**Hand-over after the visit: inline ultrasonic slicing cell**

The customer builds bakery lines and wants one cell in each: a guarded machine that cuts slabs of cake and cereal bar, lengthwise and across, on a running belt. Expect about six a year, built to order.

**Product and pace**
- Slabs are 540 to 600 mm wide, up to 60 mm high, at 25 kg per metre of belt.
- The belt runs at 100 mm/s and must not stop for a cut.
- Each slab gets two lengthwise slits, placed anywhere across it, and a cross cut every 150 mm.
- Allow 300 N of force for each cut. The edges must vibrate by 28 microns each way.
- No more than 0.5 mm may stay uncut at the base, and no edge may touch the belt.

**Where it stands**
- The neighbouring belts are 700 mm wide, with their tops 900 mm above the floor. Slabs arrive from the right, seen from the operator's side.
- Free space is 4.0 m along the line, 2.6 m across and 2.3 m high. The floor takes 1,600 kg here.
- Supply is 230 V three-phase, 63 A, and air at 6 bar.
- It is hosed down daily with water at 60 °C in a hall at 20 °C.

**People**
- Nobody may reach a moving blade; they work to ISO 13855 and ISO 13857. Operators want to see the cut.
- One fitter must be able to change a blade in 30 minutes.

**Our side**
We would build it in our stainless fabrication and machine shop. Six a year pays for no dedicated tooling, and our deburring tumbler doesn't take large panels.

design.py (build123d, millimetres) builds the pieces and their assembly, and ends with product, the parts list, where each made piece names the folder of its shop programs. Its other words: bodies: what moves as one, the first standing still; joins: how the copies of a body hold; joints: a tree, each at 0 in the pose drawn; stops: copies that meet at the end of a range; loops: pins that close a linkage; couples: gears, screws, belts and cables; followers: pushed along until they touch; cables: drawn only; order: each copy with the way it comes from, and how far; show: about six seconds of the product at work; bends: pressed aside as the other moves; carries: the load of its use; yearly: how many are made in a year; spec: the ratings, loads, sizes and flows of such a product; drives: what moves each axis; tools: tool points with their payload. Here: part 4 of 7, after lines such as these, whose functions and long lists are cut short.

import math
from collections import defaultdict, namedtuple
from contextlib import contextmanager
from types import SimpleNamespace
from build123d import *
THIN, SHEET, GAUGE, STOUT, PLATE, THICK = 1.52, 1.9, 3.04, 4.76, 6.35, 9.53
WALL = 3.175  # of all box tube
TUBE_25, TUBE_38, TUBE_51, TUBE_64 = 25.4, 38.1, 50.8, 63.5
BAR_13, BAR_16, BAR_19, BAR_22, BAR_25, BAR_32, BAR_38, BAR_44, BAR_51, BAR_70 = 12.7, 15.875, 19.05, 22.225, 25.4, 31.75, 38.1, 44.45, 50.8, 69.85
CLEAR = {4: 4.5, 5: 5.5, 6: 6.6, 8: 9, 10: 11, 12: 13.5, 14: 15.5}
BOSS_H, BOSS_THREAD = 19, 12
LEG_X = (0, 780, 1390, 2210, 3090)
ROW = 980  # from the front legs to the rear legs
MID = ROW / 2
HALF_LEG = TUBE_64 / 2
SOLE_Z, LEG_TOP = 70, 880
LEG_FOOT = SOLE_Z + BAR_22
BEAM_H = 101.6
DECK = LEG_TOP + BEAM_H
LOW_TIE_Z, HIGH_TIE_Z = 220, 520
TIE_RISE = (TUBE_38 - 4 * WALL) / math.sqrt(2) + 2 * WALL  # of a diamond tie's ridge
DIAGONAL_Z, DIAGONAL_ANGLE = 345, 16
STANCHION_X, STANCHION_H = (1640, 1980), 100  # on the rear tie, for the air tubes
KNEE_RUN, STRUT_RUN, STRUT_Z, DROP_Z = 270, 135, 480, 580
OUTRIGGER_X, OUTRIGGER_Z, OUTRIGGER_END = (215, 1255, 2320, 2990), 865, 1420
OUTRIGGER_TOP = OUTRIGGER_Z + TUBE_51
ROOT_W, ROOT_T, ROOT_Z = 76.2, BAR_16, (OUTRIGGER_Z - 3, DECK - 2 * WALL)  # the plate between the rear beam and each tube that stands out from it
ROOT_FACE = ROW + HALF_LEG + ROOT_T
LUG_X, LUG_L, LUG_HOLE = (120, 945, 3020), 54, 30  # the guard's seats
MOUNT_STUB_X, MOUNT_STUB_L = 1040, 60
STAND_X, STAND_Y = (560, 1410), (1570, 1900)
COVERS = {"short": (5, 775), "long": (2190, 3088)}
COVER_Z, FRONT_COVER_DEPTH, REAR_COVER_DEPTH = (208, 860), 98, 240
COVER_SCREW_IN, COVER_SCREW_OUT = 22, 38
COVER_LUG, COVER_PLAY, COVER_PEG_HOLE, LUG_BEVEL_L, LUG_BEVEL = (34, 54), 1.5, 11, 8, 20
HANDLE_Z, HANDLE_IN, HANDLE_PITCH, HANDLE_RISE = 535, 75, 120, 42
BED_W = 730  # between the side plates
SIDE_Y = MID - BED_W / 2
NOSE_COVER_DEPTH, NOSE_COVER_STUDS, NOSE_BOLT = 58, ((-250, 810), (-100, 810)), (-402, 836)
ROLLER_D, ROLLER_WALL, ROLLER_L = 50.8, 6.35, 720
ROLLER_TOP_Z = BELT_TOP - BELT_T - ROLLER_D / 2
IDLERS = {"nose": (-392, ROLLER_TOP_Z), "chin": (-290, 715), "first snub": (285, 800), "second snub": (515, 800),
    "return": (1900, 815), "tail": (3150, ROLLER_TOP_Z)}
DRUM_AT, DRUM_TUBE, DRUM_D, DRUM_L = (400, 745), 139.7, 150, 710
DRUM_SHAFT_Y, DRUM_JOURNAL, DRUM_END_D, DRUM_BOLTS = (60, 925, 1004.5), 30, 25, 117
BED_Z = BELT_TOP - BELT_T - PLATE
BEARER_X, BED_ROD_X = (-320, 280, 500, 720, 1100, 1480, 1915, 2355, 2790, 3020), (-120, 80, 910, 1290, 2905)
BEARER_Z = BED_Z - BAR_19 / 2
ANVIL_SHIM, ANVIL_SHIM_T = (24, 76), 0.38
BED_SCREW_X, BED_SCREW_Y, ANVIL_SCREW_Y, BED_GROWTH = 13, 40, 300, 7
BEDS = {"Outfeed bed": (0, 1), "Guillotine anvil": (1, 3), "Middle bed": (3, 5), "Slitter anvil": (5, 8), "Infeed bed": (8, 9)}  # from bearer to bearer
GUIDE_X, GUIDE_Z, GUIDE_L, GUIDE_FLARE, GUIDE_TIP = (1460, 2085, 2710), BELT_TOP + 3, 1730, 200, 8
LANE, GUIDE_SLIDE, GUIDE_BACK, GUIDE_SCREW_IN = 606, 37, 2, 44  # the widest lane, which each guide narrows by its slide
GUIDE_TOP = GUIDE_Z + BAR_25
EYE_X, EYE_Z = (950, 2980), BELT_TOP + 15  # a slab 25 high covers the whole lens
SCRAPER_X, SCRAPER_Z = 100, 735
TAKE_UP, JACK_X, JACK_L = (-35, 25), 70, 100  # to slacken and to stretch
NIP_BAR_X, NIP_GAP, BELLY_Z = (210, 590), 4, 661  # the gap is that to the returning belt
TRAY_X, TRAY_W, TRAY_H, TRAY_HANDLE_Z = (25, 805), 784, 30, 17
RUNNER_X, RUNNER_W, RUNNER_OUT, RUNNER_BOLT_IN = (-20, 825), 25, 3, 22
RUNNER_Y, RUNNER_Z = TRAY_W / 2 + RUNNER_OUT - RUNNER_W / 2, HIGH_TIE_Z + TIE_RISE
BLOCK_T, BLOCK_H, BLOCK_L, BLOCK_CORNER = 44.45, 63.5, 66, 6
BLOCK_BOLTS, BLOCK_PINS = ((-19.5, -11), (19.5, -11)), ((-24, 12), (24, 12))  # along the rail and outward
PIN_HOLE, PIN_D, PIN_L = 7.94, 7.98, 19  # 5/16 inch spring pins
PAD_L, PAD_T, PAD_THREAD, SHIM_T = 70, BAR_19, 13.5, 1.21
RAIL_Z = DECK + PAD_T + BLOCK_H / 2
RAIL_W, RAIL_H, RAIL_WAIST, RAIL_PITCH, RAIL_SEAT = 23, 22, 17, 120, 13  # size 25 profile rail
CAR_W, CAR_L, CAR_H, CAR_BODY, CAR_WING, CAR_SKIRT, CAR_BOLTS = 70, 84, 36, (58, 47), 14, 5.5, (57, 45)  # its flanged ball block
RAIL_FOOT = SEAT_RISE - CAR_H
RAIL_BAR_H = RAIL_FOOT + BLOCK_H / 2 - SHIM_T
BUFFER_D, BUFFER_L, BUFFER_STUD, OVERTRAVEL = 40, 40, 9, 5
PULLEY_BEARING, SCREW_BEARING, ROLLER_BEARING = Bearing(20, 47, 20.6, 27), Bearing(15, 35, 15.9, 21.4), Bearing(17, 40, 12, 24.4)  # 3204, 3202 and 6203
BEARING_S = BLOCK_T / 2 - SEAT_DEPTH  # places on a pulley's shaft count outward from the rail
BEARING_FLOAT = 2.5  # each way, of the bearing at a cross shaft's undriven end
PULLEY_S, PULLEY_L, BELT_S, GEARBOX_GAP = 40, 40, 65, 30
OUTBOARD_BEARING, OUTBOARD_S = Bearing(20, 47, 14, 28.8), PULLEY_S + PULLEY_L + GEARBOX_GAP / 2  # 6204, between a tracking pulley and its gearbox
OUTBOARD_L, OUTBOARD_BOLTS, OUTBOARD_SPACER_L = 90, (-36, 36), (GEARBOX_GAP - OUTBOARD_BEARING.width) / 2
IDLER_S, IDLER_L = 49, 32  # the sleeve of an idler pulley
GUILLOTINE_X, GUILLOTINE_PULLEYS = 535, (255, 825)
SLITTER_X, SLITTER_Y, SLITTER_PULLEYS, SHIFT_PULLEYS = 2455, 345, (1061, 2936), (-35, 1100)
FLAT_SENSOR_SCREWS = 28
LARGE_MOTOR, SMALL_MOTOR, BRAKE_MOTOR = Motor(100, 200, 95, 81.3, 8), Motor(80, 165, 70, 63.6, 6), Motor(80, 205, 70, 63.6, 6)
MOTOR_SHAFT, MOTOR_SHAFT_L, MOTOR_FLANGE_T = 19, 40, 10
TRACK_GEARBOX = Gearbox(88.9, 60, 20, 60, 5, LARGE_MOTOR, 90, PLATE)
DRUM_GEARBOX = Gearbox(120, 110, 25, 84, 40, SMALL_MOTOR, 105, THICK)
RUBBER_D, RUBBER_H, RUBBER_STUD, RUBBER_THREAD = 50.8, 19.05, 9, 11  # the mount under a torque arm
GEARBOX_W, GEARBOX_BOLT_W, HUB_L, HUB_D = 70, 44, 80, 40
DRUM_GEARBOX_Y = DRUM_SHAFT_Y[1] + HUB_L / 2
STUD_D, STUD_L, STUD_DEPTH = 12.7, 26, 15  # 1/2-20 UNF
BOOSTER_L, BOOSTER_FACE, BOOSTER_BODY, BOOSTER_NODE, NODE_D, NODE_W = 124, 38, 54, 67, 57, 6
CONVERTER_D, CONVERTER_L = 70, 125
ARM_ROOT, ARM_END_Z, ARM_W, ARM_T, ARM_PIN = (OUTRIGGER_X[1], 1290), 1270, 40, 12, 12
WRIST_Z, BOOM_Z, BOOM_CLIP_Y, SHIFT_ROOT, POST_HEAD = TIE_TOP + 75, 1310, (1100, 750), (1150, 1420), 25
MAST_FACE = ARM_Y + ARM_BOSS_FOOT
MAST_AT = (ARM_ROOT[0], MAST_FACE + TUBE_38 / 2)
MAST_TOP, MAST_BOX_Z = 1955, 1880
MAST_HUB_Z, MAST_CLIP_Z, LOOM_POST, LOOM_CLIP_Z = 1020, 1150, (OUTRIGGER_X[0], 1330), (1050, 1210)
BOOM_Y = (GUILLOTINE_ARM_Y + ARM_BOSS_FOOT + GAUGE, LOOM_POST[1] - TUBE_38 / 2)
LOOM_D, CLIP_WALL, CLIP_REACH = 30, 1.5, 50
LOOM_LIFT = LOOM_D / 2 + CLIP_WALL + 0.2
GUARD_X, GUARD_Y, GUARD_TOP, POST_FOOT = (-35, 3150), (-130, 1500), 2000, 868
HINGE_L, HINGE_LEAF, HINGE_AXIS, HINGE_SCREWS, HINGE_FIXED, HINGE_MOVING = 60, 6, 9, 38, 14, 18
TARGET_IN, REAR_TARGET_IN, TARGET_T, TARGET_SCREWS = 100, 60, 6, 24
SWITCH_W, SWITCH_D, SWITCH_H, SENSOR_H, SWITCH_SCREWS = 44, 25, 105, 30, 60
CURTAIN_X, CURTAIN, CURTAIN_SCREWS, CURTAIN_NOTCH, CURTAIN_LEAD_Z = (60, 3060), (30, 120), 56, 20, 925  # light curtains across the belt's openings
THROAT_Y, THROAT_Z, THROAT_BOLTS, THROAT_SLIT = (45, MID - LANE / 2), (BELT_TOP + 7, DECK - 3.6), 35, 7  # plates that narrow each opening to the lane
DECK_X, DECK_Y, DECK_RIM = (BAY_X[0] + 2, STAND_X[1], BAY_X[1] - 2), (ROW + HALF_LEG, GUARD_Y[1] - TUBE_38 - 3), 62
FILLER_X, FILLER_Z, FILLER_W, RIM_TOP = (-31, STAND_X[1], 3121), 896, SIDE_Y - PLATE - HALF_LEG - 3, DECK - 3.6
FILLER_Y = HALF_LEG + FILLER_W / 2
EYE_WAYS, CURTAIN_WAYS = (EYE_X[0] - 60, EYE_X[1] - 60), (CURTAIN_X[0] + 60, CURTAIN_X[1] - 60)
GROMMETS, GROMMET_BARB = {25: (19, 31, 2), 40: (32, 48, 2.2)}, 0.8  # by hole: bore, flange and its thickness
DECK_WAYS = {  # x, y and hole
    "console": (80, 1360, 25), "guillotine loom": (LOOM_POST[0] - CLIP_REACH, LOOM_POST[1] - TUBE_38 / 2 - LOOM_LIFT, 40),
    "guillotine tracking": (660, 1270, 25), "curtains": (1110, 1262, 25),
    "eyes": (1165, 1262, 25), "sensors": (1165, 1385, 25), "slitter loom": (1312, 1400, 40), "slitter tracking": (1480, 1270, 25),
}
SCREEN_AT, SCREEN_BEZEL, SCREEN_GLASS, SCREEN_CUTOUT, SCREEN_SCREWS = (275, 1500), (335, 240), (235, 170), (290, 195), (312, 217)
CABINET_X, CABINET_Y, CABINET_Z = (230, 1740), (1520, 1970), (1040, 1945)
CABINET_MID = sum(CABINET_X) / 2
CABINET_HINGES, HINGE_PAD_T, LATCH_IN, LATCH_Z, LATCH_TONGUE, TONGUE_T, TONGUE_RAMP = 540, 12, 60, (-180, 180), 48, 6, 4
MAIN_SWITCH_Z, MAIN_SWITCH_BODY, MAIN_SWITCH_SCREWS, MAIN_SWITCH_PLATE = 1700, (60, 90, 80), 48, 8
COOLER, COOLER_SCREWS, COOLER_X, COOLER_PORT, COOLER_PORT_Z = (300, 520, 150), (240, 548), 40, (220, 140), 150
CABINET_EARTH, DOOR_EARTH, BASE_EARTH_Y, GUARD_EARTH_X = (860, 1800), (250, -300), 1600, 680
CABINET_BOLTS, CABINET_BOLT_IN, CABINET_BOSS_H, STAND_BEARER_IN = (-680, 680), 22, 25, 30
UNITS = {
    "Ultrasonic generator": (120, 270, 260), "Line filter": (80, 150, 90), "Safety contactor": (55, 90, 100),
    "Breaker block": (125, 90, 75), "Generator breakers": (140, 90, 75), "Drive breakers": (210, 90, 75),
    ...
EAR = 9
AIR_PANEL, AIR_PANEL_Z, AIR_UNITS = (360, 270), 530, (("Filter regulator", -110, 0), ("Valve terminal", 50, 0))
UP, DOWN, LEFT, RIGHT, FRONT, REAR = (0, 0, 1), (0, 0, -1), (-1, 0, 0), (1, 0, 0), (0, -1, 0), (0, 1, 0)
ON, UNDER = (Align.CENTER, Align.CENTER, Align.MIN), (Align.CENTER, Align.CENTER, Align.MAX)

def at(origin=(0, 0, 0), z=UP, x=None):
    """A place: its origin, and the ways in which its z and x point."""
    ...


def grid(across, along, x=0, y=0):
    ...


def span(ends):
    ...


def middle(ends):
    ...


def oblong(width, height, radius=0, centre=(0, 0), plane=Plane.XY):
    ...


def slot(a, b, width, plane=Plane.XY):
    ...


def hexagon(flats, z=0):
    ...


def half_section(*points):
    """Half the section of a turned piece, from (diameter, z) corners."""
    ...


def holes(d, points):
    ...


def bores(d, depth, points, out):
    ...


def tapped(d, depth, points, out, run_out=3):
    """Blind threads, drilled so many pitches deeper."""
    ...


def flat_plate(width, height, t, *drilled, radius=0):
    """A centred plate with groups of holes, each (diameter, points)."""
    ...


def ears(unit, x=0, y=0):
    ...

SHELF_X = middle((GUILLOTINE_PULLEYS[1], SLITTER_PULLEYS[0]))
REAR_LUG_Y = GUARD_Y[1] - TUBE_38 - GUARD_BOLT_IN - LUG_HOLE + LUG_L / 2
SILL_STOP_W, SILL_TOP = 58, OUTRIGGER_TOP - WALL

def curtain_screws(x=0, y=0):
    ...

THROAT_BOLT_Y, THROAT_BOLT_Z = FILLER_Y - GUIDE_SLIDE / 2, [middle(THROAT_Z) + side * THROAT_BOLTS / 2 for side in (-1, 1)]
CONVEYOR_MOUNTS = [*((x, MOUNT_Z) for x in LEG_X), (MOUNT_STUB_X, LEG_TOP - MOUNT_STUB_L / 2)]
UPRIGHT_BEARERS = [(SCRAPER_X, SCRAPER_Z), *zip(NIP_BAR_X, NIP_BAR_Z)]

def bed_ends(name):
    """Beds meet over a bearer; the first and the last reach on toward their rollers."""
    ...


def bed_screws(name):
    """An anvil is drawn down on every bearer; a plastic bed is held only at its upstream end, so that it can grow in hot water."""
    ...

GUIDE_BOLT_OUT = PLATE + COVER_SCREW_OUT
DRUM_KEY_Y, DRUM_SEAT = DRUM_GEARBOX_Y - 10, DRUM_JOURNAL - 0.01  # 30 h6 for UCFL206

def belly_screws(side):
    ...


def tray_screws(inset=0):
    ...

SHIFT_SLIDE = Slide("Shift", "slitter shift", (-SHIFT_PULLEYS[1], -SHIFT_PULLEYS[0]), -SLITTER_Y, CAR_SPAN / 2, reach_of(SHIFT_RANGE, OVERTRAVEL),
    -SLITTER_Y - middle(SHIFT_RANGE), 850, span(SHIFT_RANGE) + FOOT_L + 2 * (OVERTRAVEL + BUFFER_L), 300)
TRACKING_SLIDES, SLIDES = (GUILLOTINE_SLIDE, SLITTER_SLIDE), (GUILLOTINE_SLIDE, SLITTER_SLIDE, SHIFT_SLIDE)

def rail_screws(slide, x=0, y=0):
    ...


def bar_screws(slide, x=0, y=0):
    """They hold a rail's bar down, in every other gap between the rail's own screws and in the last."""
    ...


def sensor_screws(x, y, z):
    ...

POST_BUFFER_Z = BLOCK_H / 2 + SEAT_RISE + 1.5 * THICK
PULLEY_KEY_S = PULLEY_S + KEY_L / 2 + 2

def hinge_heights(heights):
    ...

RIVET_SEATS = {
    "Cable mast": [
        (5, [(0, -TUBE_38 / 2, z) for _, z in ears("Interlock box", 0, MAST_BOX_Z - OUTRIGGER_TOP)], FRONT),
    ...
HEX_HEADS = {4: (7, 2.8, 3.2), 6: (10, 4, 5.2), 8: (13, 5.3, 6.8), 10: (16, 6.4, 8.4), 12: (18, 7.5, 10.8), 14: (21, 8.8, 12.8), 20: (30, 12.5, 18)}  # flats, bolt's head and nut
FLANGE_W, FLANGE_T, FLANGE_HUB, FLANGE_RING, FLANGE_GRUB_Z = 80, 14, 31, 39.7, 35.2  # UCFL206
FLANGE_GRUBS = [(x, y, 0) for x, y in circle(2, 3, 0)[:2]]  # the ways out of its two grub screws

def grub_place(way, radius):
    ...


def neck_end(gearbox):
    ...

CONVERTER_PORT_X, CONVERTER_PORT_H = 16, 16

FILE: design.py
def make_converter():
    with BuildPart() as converter:
        revolve(half_section((0, 0), (BOOSTER_FACE, 0), (BOOSTER_FACE, 18), (CONVERTER_D - 8, 22), (CONVERTER_D, 26),
            (CONVERTER_D, CONVERTER_L - 4), (CONVERTER_D - 8, CONVERTER_L), (0, CONVERTER_L)), Axis.Z)
        tapped(STUD_D, STUD_DEPTH, [(0, 0, 0)], DOWN)
        with Locations(*[(side * CONVERTER_PORT_X, 0, CONVERTER_L) for side in (-1, 1)]):  # coaxial socket and air inlet
            Cylinder(7, CONVERTER_PORT_H, align=ON)
    return converter.part


# ======== Bought: fittings and controls

HANDLE_W, HANDLE_BAR, HANDLE_THREAD = 20, 14, 12


def make_handle():
    reach = (HANDLE_PITCH + HANDLE_BAR) / 2
    with BuildPart() as handle:
        with BuildSketch(Plane.YZ):
            RectangleRounded(2 * reach, 2 * HANDLE_RISE, HANDLE_BAR + 10)
            RectangleRounded(2 * (reach - HANDLE_BAR), 2 * (HANDLE_RISE - HANDLE_BAR), 10, mode=Mode.SUBTRACT)
        extrude(amount=HANDLE_W / 2, both=True)
        fillet(handle.faces().filter_by(Axis.X).edges(), 5)
        split(bisect_by=Plane.XY)
        tapped(6, HANDLE_THREAD, [(0, side * HANDLE_PITCH / 2, 0) for side in (-1, 1)], DOWN)
    return handle.part


KNUCKLE_D, KNUCKLE_L, HINGE_PIN, HINGE_TOOTH = 14, 20, 6, 14


def knuckle(d, length):
    with Locations(at((0, 0, HINGE_AXIS), REAR)):
        Cylinder(d / 2, length)


def make_fixed_hinge_leaf():
    """Seats on z = 0 and turns about a line along y."""
    reach = HINGE_FIXED + 8
    with BuildPart() as leaf:
        extrude(oblong(reach, HINGE_L, 3, (-reach / 2, 0)), HINGE_LEAF)
        knuckle(KNUCKLE_D, HINGE_L)
        Box(2 * HINGE_TOOTH + 1, KNUCKLE_L + 0.2, 3 * KNUCKLE_D, mode=Mode.SUBTRACT)
        knuckle(HINGE_PIN, HINGE_L)
        holes(CLEAR[5], [(-HINGE_FIXED, y) for y in hinge_heights([0])])
    return leaf.part


def make_moving_hinge_leaf():
    """At 90 degrees the tooth on its knuckle lands on the post."""
    start, reach = KNUCKLE_D / 2 + 0.5, HINGE_MOVING + 8
    with BuildPart() as leaf:
        extrude(oblong(reach - start, HINGE_L, 3, ((reach + start) / 2, 0)), HINGE_LEAF)
        extrude(oblong(start, KNUCKLE_L, 0, (start / 2 + 1, 0)), HINGE_LEAF)
        knuckle(KNUCKLE_D, KNUCKLE_L)
        with Locations((-HINGE_AXIS / 2, 0, HINGE_AXIS)):
            Box(HINGE_AXIS, KNUCKLE_L, HINGE_TOOTH, align=ON)
        bores(HINGE_PIN + 0.1, HINGE_L, [(0, HINGE_L / 2, HINGE_AXIS)], REAR)
        holes(5, [(HINGE_MOVING, y) for y in hinge_heights([0])])
    return leaf.part


EAR_T = 3


def make_interlock(height):
    with BuildPart() as switch:
        extrude(oblong(SWITCH_W, SWITCH_D, 4), height)
        fillet(switch.edges().group_by(Axis.Z)[-1], 3)
        extrude(oblong(SWITCH_SCREWS + 16, SWITCH_D, 6), EAR_T)
        holes(CLEAR[5], [(side * SWITCH_SCREWS / 2, 0) for side in (-1, 1)])
    return switch.part


def make_interlock_target():
    return flat_plate(TARGET_SCREWS + 16, 22, TARGET_T, (4, [(side * TARGET_SCREWS / 2, 0) for side in (-1, 1)]), radius=4)


FLAT_SENSOR, FLAT_SENSOR_SEAT, SENSOR_L, SENSOR_PLUG = (40, 24, 12), 7, 50, 12


def make_flat_sensor():
    width, depth, height = FLAT_SENSOR
    with BuildPart() as sensor:
        extrude(oblong(width, depth, 3), height)
        with Locations(*[(side * FLAT_SENSOR_SCREWS / 2, 0, height) for side in (-1, 1)]):
            CounterBoreHole(CLEAR[4] / 2, 4, height - FLAT_SENSOR_SEAT)
    return sensor.part


def make_barrel_sensor(d):
    """It looks toward -z."""
    with BuildPart() as sensor:
        revolve(half_section((0, 0), (d - 1, 0), (d, 0.5), (d, SENSOR_L), (10, SENSOR_L), (10, SENSOR_L + SENSOR_PLUG), (0, SENSOR_L + SENSOR_PLUG)), Axis.Z)
    return sensor.part


def make_light_curtain():
    """Stands on its foot and looks toward +y."""
    side, height = CURTAIN
    with BuildPart() as stick:
        extrude(oblong(side, side, 5), height)
        extrude(oblong(CURTAIN_SCREWS + 20, side, 6), EAR_T)
        extrude(oblong(side / 2, 1, 0, (0, side / 2), Plane.XY.offset(EAR_T + 3)), height - 12, mode=Mode.SUBTRACT)
        holes(CLEAR[6], curtain_screws())
    return stick.part


DEVICE_D, DEVICE_THREAD, DEVICE_DEEP = 22, 14, 47


def panel_device(*head):
    revolve(half_section((0, -DEVICE_DEEP), (DEVICE_D - 2, -DEVICE_DEEP), (DEVICE_D - 2, -DEVICE_THREAD),
        (DEVICE_D, -DEVICE_THREAD), (DEVICE_D, 0), *head), Axis.Z)


def make_push_button():
    with BuildPart() as button:
        panel_device((30, 0), (30, 9), (28, 11), (23, 11), (23, 14), (0, 15))
    return button.part


def make_emergency_stop():
    with BuildPart() as button:
        panel_device((30, 0), (30, 11), (20, 11), (20, 20), (40, 22), (40, 31), (32, 37), (0, 39))
    return button.part


MAIN_SWITCH_HOLES, MAIN_SWITCH_THREAD = grid(MAIN_SWITCH_SCREWS, MAIN_SWITCH_SCREWS), 8


def make_main_switch():
    width, height, depth = MAIN_SWITCH_BODY
    with BuildPart() as switch:
        extrude(oblong(width, height, 3), -depth)
        extrude(oblong(6.1, 6.1), -20, mode=Mode.SUBTRACT)
        bores(4, MAIN_SWITCH_THREAD, [(x, y, 0) for x, y in MAIN_SWITCH_HOLES], UP)
    return switch.part


def make_switch_handle():
    with BuildPart() as handle:
        extrude(oblong(64, 64, 6), MAIN_SWITCH_PLATE)
        Cylinder(25, 16, align=ON)
        extrude(oblong(14, 48, 5, plane=Plane.XY.offset(16)), 20)
        extrude(oblong(6, 6), -20)
        holes(CLEAR[4], MAIN_SWITCH_HOLES)
    return handle.part


KNOB_THREAD = 11


def make_door_knob():
    with BuildPart() as knob:
        revolve(half_section((0, 0), (14, 0), (12, 8), (20, 12), (20, 16), (16, 18), (0, 18)), Axis.Z)
        bores(5, KNOB_THREAD, [(0, 0, 0)], DOWN)
    return knob.part


LATCH_NECK, LATCH_BORE, LATCH_LUG = HINGE_PAD_T + STOUT, 12, (8.5, 2, 3)  # the lug's reach, width and height


def make_latch_housing():
    with BuildPart() as housing:
        revolve(half_section((LATCH_BORE + 0.1, 0.1 - LATCH_NECK), (DEVICE_D, 0.1 - LATCH_NECK),
            (DEVICE_D, 0), (30, 0), (27, 5), (LATCH_BORE + 0.1, 5)), Axis.Z)
        reach, width, height = LATCH_LUG
        with BuildSketch(Plane.XY.offset(5)):  # a quarter circle for the spindle's lug
            Circle(reach + 0.3)
            with Locations((-width / 2, -width / 2)):
                Rectangle(DEVICE_D, DEVICE_D, align=Align.MIN, mode=Mode.INTERSECT)
        extrude(amount=-height - 0.2, mode=Mode.SUBTRACT)
    return housing.part


def make_latch_spindle():
    with BuildPart() as spindle:
        revolve(half_section((0, -LATCH_NECK), (LATCH_BORE, -LATCH_NECK), (LATCH_BORE, 5.05), (20, 5.05), (20, 9), (0, 9)), Axis.Z)
        extrude(oblong(8, 8, 0.6, plane=Plane.XY.offset(-LATCH_NECK)), 0.3 - TONGUE_T)
        extrude(oblong(8, 8, 0.6, plane=Plane.XY.offset(9)), 6)  # only a key turns it
        reach, width, height = LATCH_LUG
        extrude(oblong(reach, width - 0.04, 0, (reach / 2, 0), Plane.XY.offset(5.05)), -height)
        tapped(5, 10, [(0, 0, 0.3 - TONGUE_T - LATCH_NECK)], DOWN)
    return spindle.part


def make_latch_tongue():
    """Its ramps draw the door onto its gasket."""
    with BuildPart() as tongue:
        extrude(slot((0, 0), (LATCH_TONGUE - 13, 0), 26), TONGUE_T - TONGUE_RAMP)
        extrude(tongue.faces().sort_by(Axis.Z)[-1], TONGUE_RAMP, taper=70)
        Cylinder(LATCH_BORE / 2 + 3, TONGUE_T, align=ON)
        extrude(oblong(8.2, 8.2, 0.5), TONGUE_T, mode=Mode.SUBTRACT)  # the latch's 8 square
    return tongue.part


GLAND_THREAD, GLAND_H = 11, 30


def make_cable_gland(d):
    with BuildPart() as gland:
        revolve(half_section((0, -GLAND_THREAD), (d, -GLAND_THREAD), (d, 0), (d + 2, 0), (d + 2, GLAND_H - 6), (d - 4, GLAND_H), (0, GLAND_H)), Axis.Z)
        for z, height in ((0, 7), (11, 11)):
            extrude(hexagon(d + 6, z), height)
        holes(d - 7, [(0, 0)])
    return gland.part


def make_grommet(hole):
    """In sheet whose upper face lies on z = 0."""
    bore, flange, t = GROMMETS[hole]
    with BuildPart() as grommet:
        revolve(half_section((bore, t), (flange - t, t), (flange, 0), (hole, 0), (hole, -SHEET), (hole + 2 * GROMMET_BARB, -SHEET),
            (hole - 2, -SHEET - 2 * t), (bore, -SHEET - 2 * t)), Axis.Z)
    return grommet.part


TERMINAL_T, TERMINAL_END = 1, (24, 0, 4)


def make_ring_terminal():
    length, _, radius = TERMINAL_END
    with BuildPart() as terminal:
        Cylinder(6, TERMINAL_T, align=ON)
        extrude(oblong(length - 8, 7, 0, (length / 2 - 4, 0)), TERMINAL_T)
        with Locations(at(TERMINAL_END, RIGHT)):
            Cylinder(radius - 0.1, 12, align=UNDER)
        holes(6.4, [(0, 0)])
    return terminal.part


def make_loom_clip():
    """Its tab seats on z = 0; the loom runs along x."""
    with BuildPart() as clip:
        with BuildSketch(Plane.YZ):
            with Locations((CLIP_REACH / 2 - 4, CLIP_WALL)):
                Rectangle(CLIP_REACH + 8, 2 * CLIP_WALL)
            with Locations((CLIP_REACH, LOOM_LIFT)):
                Circle(LOOM_LIFT - 0.01)
                Circle(LOOM_LIFT - CLIP_WALL, mode=Mode.SUBTRACT)
        extrude(amount=8, both=True)
        holes(CLEAR[5], [(0, 0)])
    return clip.part


BEZEL_T, SCREEN_DEPTH, GLASS_T, GLASS_BED = 9, 55, 2, 1.5


def glass_outline(margin):
    return oblong(SCREEN_GLASS[0] + 2 * margin, SCREEN_GLASS[1] + 2 * margin, 2 + margin, plane=Plane.XY.offset(BEZEL_T))


def make_screen_case():
    with BuildPart() as case:
        extrude(oblong(*SCREEN_BEZEL, 8), BEZEL_T)
        chamfer(case.edges().group_by(Axis.Z)[-1], 2)
        extrude(oblong(SCREEN_CUTOUT[0] - 2, SCREEN_CUTOUT[1] - 2, 4), -SCREEN_DEPTH)
        extrude(glass_outline(GLASS_BED), -GLASS_T - GLASS_BED, mode=Mode.SUBTRACT)
        bores(4, 7, [(x, y, 0) for x, y in grid(*SCREEN_SCREWS)], DOWN)
    return case.part


def make_screen_glass():
    with BuildPart() as glass:
        extrude(glass_outline(0), -GLASS_T)
    return glass.part


def make_screen_seal():
    """Drawn free: the glass squeezes it by a fifth."""
    squeeze = GLASS_BED / 5
    with BuildPart() as seal:
        extrude(glass_outline(GLASS_BED), -GLASS_T - GLASS_BED)
        extrude(glass_outline(-squeeze), squeeze - GLASS_T, mode=Mode.SUBTRACT)
        extrude(oblong(SCREEN_GLASS[0] - 10, SCREEN_GLASS[1] - 10, 2), BEZEL_T, mode=Mode.SUBTRACT)
    return seal.part


def make_cabinet_cooler():
    width, height, depth = COOLER
    with BuildPart() as case:
        extrude(oblong(width, height, 5), depth)
        chamfer(case.edges().group_by(Axis.Z)[-1], 2)
        with Locations((0, 0, depth)), GridLocations(1, 30, 1, 14):
            Box(width - 60, 12, 6, mode=Mode.SUBTRACT)
        extrude(oblong(width, COOLER_SCREWS[1] + 24, 5), EAR_T)
        holes(CLEAR[6], grid(*COOLER_SCREWS))
    return case.part


def make_unit(name):
    """Stands on z = 0, with a seam round its lid."""
    width, height, depth = UNITS[name]
    with BuildPart() as case:
        extrude(oblong(width, height, 5), depth)
        chamfer(case.edges().group_by(Axis.Z)[-1], 2)
        with BuildSketch(Plane.XY.offset(depth - 12)):
            RectangleRounded(width + 2, height + 2, 6)
            RectangleRounded(width - 2, height - 2, 4, mode=Mode.SUBTRACT)
        extrude(amount=1, mode=Mode.SUBTRACT)
        extrude(oblong(26, height + 2 * EAR + 14, 5), EAR_T)
        holes(CLEAR[5], ears(name))
    return case.part


# ======== Putting it together: each call places a copy, gives it to a body and adds its step to the order

PLACES, BODIES, FASTENERS = defaultdict(list), defaultdict(list, frame=[]), {}
ORDER, JOINS, JOINTS, COUPLES, FOLLOWERS, STOPS, DRIVES, TOOLS, LOOPS, BENDS = ([] for _ in range(10))
STANDARDS = {"Cap screw": "ISO4762", "Button screw": "ISO7380", "Sunk screw": "ISO10642", "Hex bolt": "ISO4017", "Set screw": "ISO4026"}
bench = SimpleNamespace(frame=Location(), body="frame", steps=ORDER)


def point(p):
    return [round(c, 4) for c in (bench.frame * Pos(*p)).position]


def heading(v):
    return [round(a - b, 4) for a, b in zip(point(v), point((0, 0, 0)))]


def z_of(place):
    return tuple(place.z_axis.direction)


def back(v):
    return tuple(-c for c in v)


@contextmanager
def working(frame=Location(), **changes):
    before = dict(vars(bench))
    vars(bench).update(changes, frame=bench.frame * frame)
    yield
    vars(bench).update(before)


def step(copies, way, travel):
    if isinstance(way, str):
        bench.steps.append({"put": copies, "in_place": way})
    elif isinstance(way, list):
        bench.steps.append({"put": copies, "path": [heading(move) for move in way]})
    else:
        bench.steps.append({"put": copies, "from": heading(way), "travel": round(travel)})


@contextmanager
def group(name, way, travel=0):
    """What is put inside is built aside, and then brought in as one."""
    steps = []
    with working(steps=steps):
        yield
    bench.steps.append({"group": name, "steps": steps})
    step(["@" + name], way, travel)


def copy_of(piece, place, body=None):
    PLACES[piece].append(bench.frame * place)
    name = f"{piece}-{len(PLACES[piece])}"
    BODIES[body or bench.body].append(name)
    return name


def put(piece, place, way=None, travel=100, body=None, **joins):
    """It comes from way, or from its own +z; joins name the copies that it is welded, pressed or glued to."""
    name = copy_of(piece, place, body)
    step([name], way or z_of(place), travel)
    JOINS.extend([name, other, kind] for kind, others in joins.items() for other in others)
    return name


def put_unit(parts, way, travel):
    names = [copy_of(*part) for part in parts]
    step(names, way, travel)
    return names


def screws(kind, d, length, points, out=UP, body=None, path=None):
    piece = f"{kind} M{d}x{length}"
    FASTENERS[piece] = kind, d, length
    return put_unit([(piece, at(p, out), body) for p in points], path or out, length + 5)


def nuts(piece, points, out=UP, travel=30, path=None):
    return put_unit([(piece, at(p, out)) for p in points], path or out, travel)


def level(points, z):
    return [(x, y, z) for x, y in points]


def joint(name, kind, origin, axis, on=None, **more):
    """A joint and the body that it moves share their name."""
    JOINTS.append({"name": name, "type": kind, "on": on or bench.body, "moves": name, "at": point(origin), "axis": heading(axis), **more})
    return name


def stop(name, value, *between):
    STOPS.append({"joint": name, "at": value, "between": list(between)})


def couple(follows, drive, between, **more):
    COUPLES.append({"follows": follows, "drive": drive, "between": between, **more})


def set_rivet_nuts(*pieces):
    for piece in pieces:
        for k, place in enumerate(PLACES[piece], 1):
            with working(bench.frame.inverse() * place):
                for d, points, out in RIVET_SEATS[piece]:
                    JOINS.extend([nut, f"{piece}-{k}", "crimp"] for nut in nuts(f"Rivet nut M{d}", points, out, 25))


EARTHS = {}


def weld_earth(name, place, to):
    put("Weld boss", place, travel=30, weld=[to])
    EARTHS[name] = bench.frame * place * Pos(0, 0, BOSS_H)


def fit_earth(name, path=None):
    """One terminal on a boss of its own."""
    with working(bench.frame.inverse() * EARTHS[name]):
        put("Ring terminal", Pos(), path, 15)
        screws("Locking bolt", 6, 10, [(0, 0, TERMINAL_T)], path=path)


def mount_unit(name, place, length=16):
    put(name, place, travel=UNITS[name][2])
    with working(place):
        screws("Cap screw", 5, length, level(ears(name), EAR_T))


def mount_through(piece, place, wall, d=DEVICE_D, path=None):
    put(piece, place, travel=60)
    with working(place):
        nuts(f"Lock nut M{d}", [(0, 0, -wall)], DOWN, 50, path)


def mount_clip(place):
    """Gives the middle of the loom that it holds."""
    with working(place):
        put("Loom clip", Pos(), travel=40)
        screws("Cap screw", 5, 16, [(0, 0, 2 * CLIP_WALL)])
        return tuple(point((0, CLIP_REACH, LOOM_LIFT)))


def mount_sensor(piece, d, place, sunk):
    """Screws a barrel sensor so deep into the face at place, and locks it."""
    with working(place):
        put(piece, Pos(0, 0, -sunk), travel=sunk + 10)
        nuts(f"Lock nut M{d}", [(0, 0, 0)], UP, SENSOR_L + SENSOR_PLUG)


def leaning(start, normal, toward, angle):
    """The place of a mitred tube that leaves a face at an angle."""
    n, t, a = Vector(normal), Vector(toward), math.radians(angle)
    return at(start, n * math.cos(a) + t * abs(math.sin(a)), (t * math.cos(a) - n * abs(math.sin(a))) * math.copysign(1, angle))


ROWS = ((0, -1), (ROW, 1))  # y, and the way out
AIR_PANEL_AT = at((LEG_X[-1] - HALF_LEG - AIR_PANEL[0] / 2, 0, AIR_PANEL_Z), FRONT, RIGHT)
GUARD_SEATS = [(x, GUARD_Y[0] + TUBE_38, -1) for x in LUG_X] + [(x, GUARD_Y[1] - TUBE_38, 1) for x in OUTRIGGER_X]
STOP_LUGS, FILLERS = {}, {}


def weld_side(y, out):
    """One long side of the base, with its pads and lugs."""
    beam = put("Rear beam" if out > 0 else "Front beam", Pos(0, y, LEG_TOP + BEAM_H / 2))
    legs = [put("Leg", Pos(x, y, LEG_FOOT), DOWN, weld=[beam]) for x in LEG_X]
    for x, leg in zip(LEG_X, legs):
        put("Sole plate", Pos(x, y, SOLE_Z), DOWN, weld=[leg])
    for x, way in ((-HALF_LEG, LEFT), (LEG_X[-1] + HALF_LEG, RIGHT)):
        put("Beam cap", at((x, y, LEG_TOP + BEAM_H / 2), way, REAR), weld=[beam])
    ties = [put(tie, at((LEG_X[bay] + HALF_LEG, y, LOW_TIE_Z), RIGHT, (0, 1, 1)), (0, out, 0), weld=legs[bay:bay + 2])
        for bay, tie in enumerate(("First tie", "Second tie", "Third tie", "Fourth tie"))]
    for x in STANCHION_X if out > 0 else ():
        put("Cable stanchion", Pos(x, y, LOW_TIE_Z + TIE_RISE), weld=[ties[2]])
    put("Knee brace", leaning((LEG_X[2] + HALF_LEG, y, LEG_TOP - KNEE_RUN), RIGHT, UP, -45), (0, out, 0), weld=[legs[2], beam])
    for x in (*GUILLOTINE_PULLEYS, *SLITTER_PULLEYS):
        driven = out > 0 and x in (GUILLOTINE_PULLEYS[1], SLITTER_PULLEYS[0])
        put("Drive pad" if driven else "Rail pad", at((x, y, DECK), UP, (out, 0, 0)), weld=[beam])
    for end, piece in enumerate(("Near filler", "Far filler")):
        FILLERS[out, end] = put(piece, Pos(0, y - out * FILLER_Y, FILLER_Z), weld=[beam])
        for p in curtain_screws(CURTAIN_X[end], y - out * FILLER_Y):
            put("Weld boss", Pos(*p, FILLER_Z - BOSS_H), DOWN, 30, weld=[FILLERS[out, end]])
    for slide in TRACKING_SLIDES:
        for p in bar_screws(slide, slide.middle, y):
            put("Support pad", Pos(*p, DECK), weld=[beam])
        lugs = [slide.home + value + way * ((BAR_38 + BAR_19) / 2 + BUFFER_L) for value, way in zip(slide.reach, (-1, 1))]
        STOP_LUGS[slide, out] = [put("Stop lug", at((x + out * BAR_19 / 2, y - out * HALF_LEG, 0), (-out, 0, 0), (0, -out, 0)), (0, -out, 0), weld=[beam])
            for x in lugs]
    stub = put("Mount stub", Pos(MOUNT_STUB_X, y, LEG_TOP - MOUNT_STUB_L), DOWN, weld=[beam])
    put("Large cap", at((MOUNT_STUB_X, y, LEG_TOP - MOUNT_STUB_L), DOWN, RIGHT), weld=[stub])
    for (x, z), leg in zip(CONVEYOR_MOUNTS, [*legs, stub]):
        put("Conveyor standoff", at((x, y - out * HALF_LEG, z), (0, -out, 0)), weld=[leg])
    for (x0, x1), pair in zip(COVERS.values(), (legs[:2], legs[3:])):
        for x, leg in zip((x0 + COVER_SCREW_IN, x1 - COVER_SCREW_IN), pair):
            for z, way in ((COVER_Z[0] + THIN + COVER_PLAY + PLATE, -1), (COVER_Z[1] - THIN - PLATE, 1)):
                put("Cover lug", at((x, y + out * HALF_LEG, z), (0, 0, way), (way * out, 0, 0)), (0, out, 0), weld=[leg])
    return beam, legs


def weld_base():
    front_beam, front = weld_side(*ROWS[0])
    drop_x = LEG_X[3] - TUBE_64 - STRUT_RUN
    drop = put("Drop post", Pos(drop_x, 0, DROP_Z), DOWN, weld=[front_beam])
    put("Large cap", at((drop_x, 0, DROP_Z), DOWN, RIGHT), weld=[drop])
    put("Strut", leaning((LEG_X[3] - HALF_LEG, 0, STRUT_Z), LEFT, UP, 45), FRONT, weld=[drop, front[3]])
    put("Air panel", AIR_PANEL_AT, weld=[front[4]])
    for x in LUG_X:
        put("Guard lug", at((x, -HALF_LEG - LUG_L / 2, OUTRIGGER_TOP), UP, LEFT), FRONT, weld=[front_beam])
    strip = put("Sill strip", Pos(middle(DECK_X), -TUBE_64, SILL_TOP - WALL), FRONT, weld=[front_beam])
    for x, way in zip(DECK_X[::2], (RIGHT, LEFT)):
        put("Sill stop", at((x, -HALF_LEG - SILL_STOP_W / 2, (SILL_TOP + RIM_TOP) / 2), way, REAR), UP, weld=[front_beam, strip])
    crossing = [(k, put("Cross tie", at((x, HALF_LEG, LOW_TIE_Z), REAR, (1, 0, 1)), weld=[front[k]])) for k, x in enumerate(LEG_X)]
    high = [(k, put("Cross tie", at((LEG_X[k], HALF_LEG, HIGH_TIE_Z), REAR, (1, 0, 1)), weld=[front[k]])) for k in (0, 1)]
    crossing += [(k, put("Diagonal", leaning((LEG_X[k], HALF_LEG, DIAGONAL_Z), REAR, UP, DIAGONAL_ANGLE), REAR, weld=[front[k]])) for k in (2, 3)]
    with group("rear side", REAR, 200):
        beam, rear = weld_side(*ROWS[1])
    JOINS.extend([tie, rear[k], "weld"] for k, tie in crossing + high)
    face = ROW + HALF_LEG
    for (k, tie), way in zip(high, (1, -1)):
        for y in (MID - RUNNER_Y, MID + RUNNER_Y):
            put("Runner lug", at((LEG_X[k] + way * TIE_RISE, y, RUNNER_Z - BOSS_H - PLATE), UP, (0, -way, 0)), (way, 0, 0), weld=[tie])
    hanger_x = DRUM_AT[0] - DRUM_GEARBOX.side / 2 - DRUM_GEARBOX.arm_t - RUBBER_H
    put("Gearbox hanger", at((hanger_x, DRUM_GEARBOX_Y, LEG_TOP), LEFT, REAR), DOWN, weld=[beam])
    z = OUTRIGGER_Z + TUBE_51 / 2
    roots = {x: put("Root plate", at((x, face, middle(ROOT_Z)), REAR, RIGHT), weld=[beam]) for x in OUTRIGGER_X + STAND_X}
    outriggers = [put("Outrigger", at((x, ROOT_FACE, z), REAR, RIGHT), weld=[roots[x]]) for x in OUTRIGGER_X]
    arms = [put("Stand arm", at((x, ROOT_FACE, z), REAR, RIGHT), weld=[roots[x]]) for x in STAND_X]
    weld_earth("base", at((STAND_X[0] + TUBE_51 / 2, BASE_EARTH_Y, z), RIGHT, REAR), arms[0])
    decks = [put(piece, Pos(0, 0, OUTRIGGER_TOP), [(0, 100, 0), (0, 0, 150)], weld=[beam, *bearers])
        for piece, bearers in (("Near deck", outriggers[:2]), ("Far deck", outriggers[2:]))]
    put("Gearbox shelf", Pos(SHELF_X, face, RAIL_Z - TRACK_GEARBOX.side / 2 - TRACK_GEARBOX.arm_t - RUBBER_H - THICK), REAR, weld=[beam])
    for x, outrigger in zip(OUTRIGGER_X, outriggers):
        put("Tube cap", at((x, OUTRIGGER_END, z), REAR, RIGHT), weld=[outrigger])
        put("Guard lug", Pos(x, REAR_LUG_Y, OUTRIGGER_TOP), weld=[outrigger])
    mast = put("Cable mast", Pos(*MAST_AT, OUTRIGGER_TOP), weld=[outriggers[1]])
    put("Small cap", Pos(*MAST_AT, MAST_TOP), weld=[mast])
    put("Arm boss", at((ARM_ROOT[0], MAST_FACE, ARM_ROOT[1]), FRONT), weld=[mast])
    post = put("Loom post", Pos(*LOOM_POST, OUTRIGGER_TOP), weld=outriggers[:1])
    put("Small cap", Pos(*LOOM_POST, BOOM_Z + POST_HEAD), weld=[post])
    with working(at((LOOM_POST[0], BOOM_Y[1], BOOM_Z), FRONT, RIGHT)):
        cap = put("Small cap", Pos(0, 0, span(BOOM_Y)), weld=[put("Loom boom", Pos(), weld=[post])])
        put("Arm boss", Pos(0, 0, span(BOOM_Y) + GAUGE), weld=[cap])
    risers = [put("Stand riser", Pos(x, STAND_Y[0], OUTRIGGER_TOP), weld=[arm]) for x, arm in zip(STAND_X, arms)]
    legs = [put("Stand leg", Pos(x, STAND_Y[1], LEG_FOOT), REAR, weld=[arm]) for x, arm in zip(STAND_X, arms)]
    for x, leg in zip(STAND_X, legs):
        put("Sole plate", Pos(x, STAND_Y[1], SOLE_Z), DOWN, weld=[leg])
    for y, posts, inward in zip(STAND_Y, (risers, legs), (1, -1)):
        bearer = put("Stand bearer", Pos(CABINET_MID, y, CABINET_Z[0] - TUBE_51 / 2), weld=posts)
        for x, way in ((CABINET_X[0] + STAND_BEARER_IN, LEFT), (CABINET_X[1] - STAND_BEARER_IN, RIGHT)):
            put("Tube cap", at((x, y, CABINET_Z[0] - TUBE_51 / 2), way, REAR), weld=[bearer])
        for x in CABINET_BOLTS:
            put("Cabinet lug", at((CABINET_MID + x, y + inward * TUBE_51 / 2, CABINET_Z[0] - CABINET_BOSS_H - THICK), UP, (inward, 0, 0)),
                (0, inward, 0), weld=[bearer])
    set_rivet_nuts("Cable mast", "Loom post", "Loom boom")
    fit_earth("base")
    for x, y, hole in DECK_WAYS.values():
        put(f"Grommet {hole}", Pos(x, y, OUTRIGGER_TOP + SHEET), travel=20, snap=[decks[x > DECK_X[1]]])
    for (out, end), sheet in FILLERS.items():
        for x in (EYE_WAYS[end], CURTAIN_WAYS[end]):
            put("Grommet 25", Pos(x, MID + out * (MID - FILLER_Y), FILLER_Z + SHEET), travel=20, snap=[sheet])
    feet = [(x, y) for y, _ in ROWS for x in LEG_X] + [(x, STAND_Y[1]) for x in STAND_X]
    for k, (x, y) in enumerate(feet, 1):
        with group(f"foot {k}", DOWN, 80):
            put("Levelling foot", Pos(x, y, 0))
            put("Nut M20", Pos(x, y, SOLE_Z - HEX_HEADS[20][2]))


SIDES = ((SIDE_Y, -1), (ROW - SIDE_Y, 1))  # a side plate's inner face, and the way out

def build_conveyor_frame():
    for y, out in SIDES:
        place, outside = at((0, y + PLATE * (out > 0), 0), FRONT, RIGHT), y + out * PLATE
        with group(f"nose side {out:+}", (0, -out, 0), 100):
            plate = put("Nose side plate", place)
            for side in (-1, 1):
                put("Bearing pad", at((DRUM_AT[0] + side * DRUM_BOLTS / 2, outside, DRUM_AT[1]), (0, out, 0), RIGHT), weld=[plate])
        with group(f"main side {out:+}", (0, -out, 0), 100):
            plate = put("Main side plate", place)
            put("Jack block", at((IDLERS["tail"][0] - JACK_X - BAR_19 / 2, outside + out * BAR_25 / 2, ROLLER_TOP_Z), RIGHT, REAR), (0, out, 0), weld=[plate])
            for x in GUIDE_X:
                put("Guide lug", at((x, outside, GUIDE_TOP - PLATE), UP, (out, 0, 0)), (0, out, 0), weld=[plate])
        screws("Hex bolt", 10, 25, [(x, y, z) for x, z in CONVEYOR_MOUNTS], (0, -out, 0))
    put_unit([("Bed bearer", at((x, MID, z), RIGHT, UP)) for x, z in UPRIGHT_BEARERS], UP, 260)
    put_unit([("Bed bearer", Pos(x, MID, BEARER_Z)) for x in BEARER_X], UP, 150)
    put_unit([("Bed rod", at((x, MID, BEARER_Z), REAR)) for x in BED_ROD_X], UP, 150)
    for y, out in SIDES:
        screws("Hex bolt", 8, 20, [(x, y + out * PLATE, z) for x, z in UPRIGHT_BEARERS], (0, out, 0))
        screws("Hex bolt", 8, 20, [(x, y + out * PLATE, BEARER_Z) for x in BEARER_X + BED_ROD_X], (0, out, 0))
    with working(at((SCRAPER_X - BAR_19 / 2, MID, SCRAPER_Z), LEFT, FRONT)):
        put("Belt scraper", Pos(), travel=30)
        screws("Washer bolt", 6, 16, level(grid(2 * ANVIL_SCREW_Y, 2 * BED_SCREW_X), PLATE))


def build_idler(name, x, z):
    body = joint(f"{name} roller", "hinge", (x, MID, z), FRONT)
    with group(body, DOWN if z < ROLLER_TOP_Z else UP, 260), working(at((x, MID, z), REAR)):
        axle = put("Idler axle", Pos())
        tube = put("Crowned roller" if z == ROLLER_TOP_Z else "Idler roller", Pos(), travel=BED_W + 20, body=body)
        for way in (UP, DOWN):
            seat = at((0, 0, 0), way) * Pos(0, 0, ROLLER_L / 2 - 1 - ROLLER_BEARING.width)
            outer, inner = put_unit([("Roller bearing outer ring", seat, body), ("Roller bearing inner ring", seat)], way, 40)
            JOINS.extend([[outer, tube, "press"], [inner, axle, "press"]])
            put("Axle spacer", seat * Pos(0, 0, ROLLER_BEARING.width), travel=20)
    for y, out in SIDES:
        outside, way = y + out * PLATE, (0, out, 0)
        if name == "tail":
            put("Take-up slider", at((x, outside, z), way, RIGHT), RIGHT)
            screws("Hex bolt", 8, 40, [(x, outside + out * BAR_19, z)], way)
            nuts("Nut M8", [(x - JACK_X + BAR_19 / 2, outside + out * BAR_25 / 2, z)], RIGHT, path=[(10, 0, 0), (0, out * 25, 0), (150, 0, 0)])
            put("Jack screw", at((x - BAR_25 / 2 - JACK_L, outside + out * BAR_25 / 2, z), LEFT), travel=JACK_X)
        else:
            screws("Hex bolt", 8, 20, [(x, outside, z)], way)
    return body, tube


MOTOR_AT, HOME_AT, CLIPS = {}, {}, {}


def fit_gearbox(axis, kind, gearbox, case, hub, shaft, sockets, way, travel):
    """It rides on its shaft, and only its torque arm is held; sockets is the way in which its motor's sockets will point."""
    seat = at((case * Pos(neck_end(gearbox), 0, 0)).position, -case.x_axis.direction, sockets)
    rotor = joint(f"{axis} rotor", "hinge", tuple(seat.position), z_of(seat))
    arm, heavy = case * at((0, -gearbox.side / 2 - gearbox.arm_t, 0), REAR, LEFT), gearbox is DRUM_GEARBOX
    put("Rubber mount", arm * Pos(gearbox.arm, 0, -RUBBER_H), travel=20)
    with group(f"{axis} gearbox", way, travel):
        parts = [(f"{kind} gearbox case", case), (f"{kind} gearbox output", hub, shaft), (f"{kind} gearbox input", seat, rotor)]
        _, output, pinion = put_unit(parts, way, travel)
        with working(arm):
            put("Drum torque arm" if heavy else "Torque arm", Pos(), DOWN, 30)
            screws("Hex bolt", 8, 20, level(grid(gearbox.bolts, GEARBOX_BOLT_W), 0), DOWN)
    with working(arm):
        screws("Hex bolt", 10, 20 if heavy else 16, [(gearbox.arm, 0, gearbox.arm_t)])
    couple(rotor, shaft, [pinion, output], ratio=gearbox.ratio, unit=True)
    MOTOR_AT[axis] = bench.frame * seat
    return seat, rotor


def bolt_motor(kind, motor, seat, rotor):
    with working(seat):
        parts = put_unit([(f"{kind} motor case", Pos()), (f"{kind} motor rotor", Pos(), rotor)], DOWN, MOTOR_SHAFT_L + 60)
        screws("Cap screw", motor.screw, 20, level(grid(motor.bolt, motor.bolt), -MOTOR_FLANGE_T), DOWN, path=[(0, 0, -motor.length - 20)])
    return parts


def end_washer(d, z, body):
    screws("Washer bolt", d, 2 * d, [(0, 0, z)], body=body)


def build_drum():
    x, z = DRUM_AT
    drum = joint("belt drum", "hinge", (x, MID, z), FRONT)
    along = at((x, MID, z), REAR, DOWN)
    with group("drum", DOWN, 170), working(along, body=drum):
        shell = put("Drum shell", Pos())
        for piece, way in (("Drum drive stub", UP), ("Drum idle stub", DOWN)):
            with group(piece.lower(), way, 50), working(at((0, 0, 0), way, RIGHT)):
                stub = put(piece, Pos())
                put("Drum cap", Pos(0, 0, DRUM_L / 2), DOWN, 50, weld=[stub, shell])
        lagging = put("Drum lagging", Pos(), travel=DRUM_L + 200, glue=[shell])
        for way in (UP, DOWN):
            with working(at((0, 0, way[2] * (BED_W / 2 + PLATE + BAR_16)), way, (0, way[2], 0))):
                put_unit([("Flange bearing housing", Pos(), "frame"), ("Flange bearing ring", Rot(0, 0, -90))], UP, 160)
                with working(Rot(0, 0, -90)):
                    for grub in FLANGE_GRUBS:
                        screws("Set screw", 6, 6, [grub_place(grub, DRUM_JOURNAL / 2 + 6)], grub)
    for y, out in SIDES:
        screws("Hex bolt", 14, 30, [(x + side * DRUM_BOLTS / 2, y + out * (PLATE + BAR_16 + FLANGE_T), z) for side in (-1, 1)],
            (0, out, 0), path=[(0, out * 30.5, 0), (0, 0, -150), (0, out * 300, 0)])
    put("Drum key", along * Pos(0, 0, DRUM_KEY_Y - MID), DOWN, 30, drum)
    case = at((x, DRUM_GEARBOX_Y, z), FRONT, DOWN)
    seat, rotor = fit_gearbox("belt", "Drum", DRUM_GEARBOX, case, case, drum, RIGHT, REAR, 110)
    with working(along):
        end_washer(10, DRUM_GEARBOX_Y + HUB_L / 2 - MID, drum)
    DRIVES.append({"joint": drum, "by": bolt_motor("Small", SMALL_MOTOR, seat, rotor), "rated": 86, "peak": 200, "speed": 190})
    return drum, lagging


def build_conveyor():
    build_conveyor_frame()
    drum, lagging = build_drum()
    idlers = {name: build_idler(name, *centre) for name, centre in IDLERS.items()}
    for y, out in SIDES:
        face = y + out * (PLATE + NOSE_COVER_DEPTH)
        with group("rear nose cover" if out > 0 else "front nose cover", (0, out, 0), 100):
            panel = put("Rear nose cover" if out > 0 else "Front nose cover", at((0, face, 0), (0, -out, 0), (out, 0, 0)))
            for x, z in NOSE_COVER_STUDS:
                put("Nose stud", at((x, face - out * THIN, z), (0, -out, 0)), weld=[panel])
        screws("Hex bolt", 6, 16, [(x, y, z) for x, z in NOSE_COVER_STUDS], (0, -out, 0))
        screws("Hex bolt", 6, 10, [(NOSE_BOLT[0], y + out * PLATE, NOSE_BOLT[1])], (0, out, 0))
        for x in EYE_X:
            mount_sensor("Photo-eye", 18, at((x, y + out * PLATE, EYE_Z), (0, out, 0)), PLATE)
    for name in BEDS:
        with working(Pos(middle(bed_ends(name)), MID, BED_Z)):
            if "anvil" in name:
                put_unit([("Anvil shim", Pos(*p)) for p in bed_screws(name)], UP, 20)
            put(name, Pos(0, 0, ANVIL_SHIM_T * ("anvil" in name)), travel=120)
            screws("Sunk screw", 6, 16, level(bed_screws(name), PLATE))
    belt = put("Conveyor belt", at((0, MID, 0), FRONT, RIGHT), "threaded")  # spliced on the machine
    for name, (body, tube) in idlers.items():
        couple(body, drum, [tube, lagging], belt=belt, **({"crossed": True} if "snub" in name or name == "return" else {}))
    with working(Pos(middle(NIP_BAR_X), MID, BELLY_Z)):
        put("Belly guard", Pos(), DOWN, 120)
        for side in (-1, 1):
            screws("Button screw", 6, 12, belly_screws(side), (side, 0, 0))
    for y, out in SIDES:
        with group(f"guide {out:+}", UP, 100):
            put("Product guide", at((GUIDE_X[1], y, GUIDE_TOP), DOWN, (out, 0, 0)))
            put_unit([("Guide arm", at((x, y, GUIDE_TOP), UP, (-out, 0, 0))) for x in GUIDE_X], UP, 30)
            screws("Sunk screw", 6, 30, [(x, y - out * GUIDE_SCREW_IN, GUIDE_Z) for x in GUIDE_X], DOWN)
        screws("Washer bolt", 6, 16, [(x, y + out * GUIDE_BOLT_OUT, GUIDE_TOP + PLATE) for x in GUIDE_X])
        for x, way in zip(FILLER_X[::2], (LEFT, RIGHT)):
            inner, bolt_y = x - way[0] * (SHEET + GAUGE), MID + out * (MID - THROAT_BOLT_Y)
            put("Throat plate", at((inner, MID + out * (MID - middle(THROAT_Y)), middle(THROAT_Z)), way, (0, -out, 0)), UP)
            screws("Washer bolt", 6, 16, [(x, bolt_y, z) for z in THROAT_BOLT_Z], way)
            nuts("Stop nut M6", [(inner, bolt_y, z) for z in THROAT_BOLT_Z], back(way), 15)
        for x in CURTAIN_X:
            with working(at((x, MID + out * (MID - FILLER_Y), FILLER_Z + SHEET), UP, (-out, 0, 0))):
                put("Curtain receiver" if out > 0 else "Curtain sender", Pos())
                screws("Cap screw", 6, 12, level(curtain_screws(), EAR_T))


def build_tray():
    runners, bolts = [], (LEG_X[0] + TIE_RISE + RUNNER_BOLT_IN, LEG_X[1] - TIE_RISE - RUNNER_BOLT_IN)
    for _, out in ROWS:
        y = MID + out * RUNNER_Y
        with group(f"runner {out:+}", [(0, 0, BOSS_H + 5), (-span(RUNNER_X) - 50, 0, 0)]):
            runners.append(put("Tray runner", at((middle(RUNNER_X), y, RUNNER_Z), UP, (-out, 0, 0))))
            put("Tray stop", Pos(TRAY_X[1] + BAR_13 / 2, y - out * SHEET, RUNNER_Z + SHEET), weld=runners[-1:])
            for x in bolts:
                put("Weld boss", at((x, y, RUNNER_Z), DOWN), weld=runners[-1:])
        screws("Hex bolt", 6, 16, [(x, y, RUNNER_Z - BOSS_H - PLATE) for x in bolts], DOWN)
    with group("crumb tray", LEFT, span(RUNNER_X) + 20), working(Pos(middle(TRAY_X), MID, RUNNER_Z + SHEET)):
        put("Crumb tray", Pos(), rests=runners)
        put("Handle", at((-span(TRAY_X) / 2, 0, TRAY_HANDLE_Z), LEFT, UP), travel=30)
        screws("Button screw", 6, 12, tray_screws(THIN), RIGHT)


def build_rail(slide, y, out, shaft_x):
    """Shims, bar, rail and blocks along x, and an end block beyond each end; gives these, and the shift's buffers."""
    shift, floor = slide is SHIFT_SLIDE, -BLOCK_H / 2
    seats, buffers, blocks = bar_screws(slide, slide.middle, y), [], {}
    put_unit([("Rail shim", Pos(*p, floor)) for p in seats], UP, 20)
    put(f"{slide.name} rail bar", Pos(slide.middle, y, floor + SHIM_T))
    screws("Sunk screw", 8, 40 if shift else 35, level(seats, RAIL_FOOT))
    put(f"{slide.name} rail", Pos(slide.middle, y, RAIL_FOOT))
    screws("Cap screw", 6, 25, level(rail_screws(slide, slide.middle, y), RAIL_FOOT + RAIL_SEAT))
    for x in (slide.home - slide.cars, slide.home + slide.cars):
        put("Rail block", Pos(x, y, RAIL_FOOT), RIGHT, slide.middle + (slide.rail + CAR_L) / 2 + 2 - x, slide.axis)
    if (out < 0) == shift:
        with working(at((slide.middle + slide.sensor, y + BAR_25 / 2, RAIL_FOOT - RAIL_BAR_H / 2), REAR, RIGHT)):
            put("Home sensor", Pos(), travel=20)
            screws("Cap screw", 4, 16, sensor_screws(0, 0, FLAT_SENSOR_SEAT))
            HOME_AT[slide] = point((0, 0, FLAT_SENSOR[2]))
    for side in (1, -1) if shift else ():
        with working(at((slide.middle + side * slide.bar / 2, y, floor), (side, 0, 0), (0, side, 0))):
            put("Buffer post", Pos(), REAR)
            screws("Hex bolt", 10, 35, [(0, SHIM_T + RAIL_BAR_H / 2, BAR_19)])
            buffers.append(put("Rail buffer", at((0, POST_BUFFER_Z, 0), DOWN), travel=20))
    for x in slide.pulleys:
        with group(f"{slide.axis} end {x:+} {out:+}", UP, 80), working(at((x, y, 0), (0, out, 0), (-out, 0, 0))):
            blocks[x] = put("Float block" if x == shaft_x and out < 0 else "End block", Pos())
            for along, outward in BLOCK_PINS:
                put("Spring pin", at((along, floor, outward), FRONT), travel=PIN_L, press=[blocks[x]])
    screws("Hex bolt", 8, 80 if shift else 75, [(x + along, y + out * outward, BLOCK_H / 2) for x in slide.pulleys for along, outward in BLOCK_BOLTS])
    return blocks, buffers


def fit_pulley(block, stub, shaft, floating):
    """Bearing, spacer and pulley, outward along z; only the driven end's bearing has a clip, and locates the shaft."""
    seat = Pos(0, 0, BEARING_S + BEARING_FLOAT * floating)
    _, inner = put_unit([("Pulley bearing outer ring", seat), ("Pulley bearing inner ring", seat, shaft)], UP, 200)
    JOINS.append([inner, stub, "press"])
    if not floating:
        put("Bore circlip", seat * Pos(0, 0, PULLEY_BEARING.width), travel=180, snap=[block])
    put("Float spacer" if floating else "Shaft spacer", seat * Pos(0, 0, PULLEY_BEARING.width), travel=180, body=shaft)
    put("Pulley key", Pos(0, 0, PULLEY_KEY_S), RIGHT, 40, shaft)
    return put("Track pulley", Pos(0, 0, PULLEY_S), travel=170, body=shaft)


def fit_outboard_bearing(stub, shaft):
    """Beyond the pulley, outward along z and with x up: it takes the gearbox's weight and its torque arm's thrust."""
    near, far = OUTBOARD_S - OUTBOARD_BEARING.width / 2, OUTBOARD_S + OUTBOARD_BEARING.width / 2
    put("Outboard spacer", Pos(0, 0, near - OUTBOARD_SPACER_L), travel=130, body=shaft)
    with working(at((0, 0, OUTBOARD_S), UP, FRONT)):
        put("Outboard shim", at((0, -BLOCK_H / 2, 0), REAR, RIGHT), UP, 120)
        put("Outboard block", Pos(), travel=120)
    _, inner = put_unit([("Outboard bearing outer ring", Pos(0, 0, near)), ("Outboard bearing inner ring", Pos(0, 0, near), shaft)], UP, 120)
    JOINS.append([inner, stub, "press"])
    screws("Hex bolt", 8, 75, [(BLOCK_H / 2 + SHIM_T, y, OUTBOARD_S) for y in OUTBOARD_BOLTS], RIGHT)
    put("Outboard spacer", Pos(0, 0, far), travel=100, body=shaft)


def fit_idler(block, idler):
    put("Idler stub", Pos(), travel=40, press=[block])
    put("Bore circlip", Pos(0, 0, BEARING_S + PULLEY_BEARING.width), travel=70, snap=[block])
    wheel, _ = put_unit([("Idler pulley", Pos(0, 0, PULLEY_S), idler), ("Idler sleeve", Pos(0, 0, IDLER_S))], UP, 40)
    end_washer(8, IDLER_S + IDLER_L, None)
    return wheel
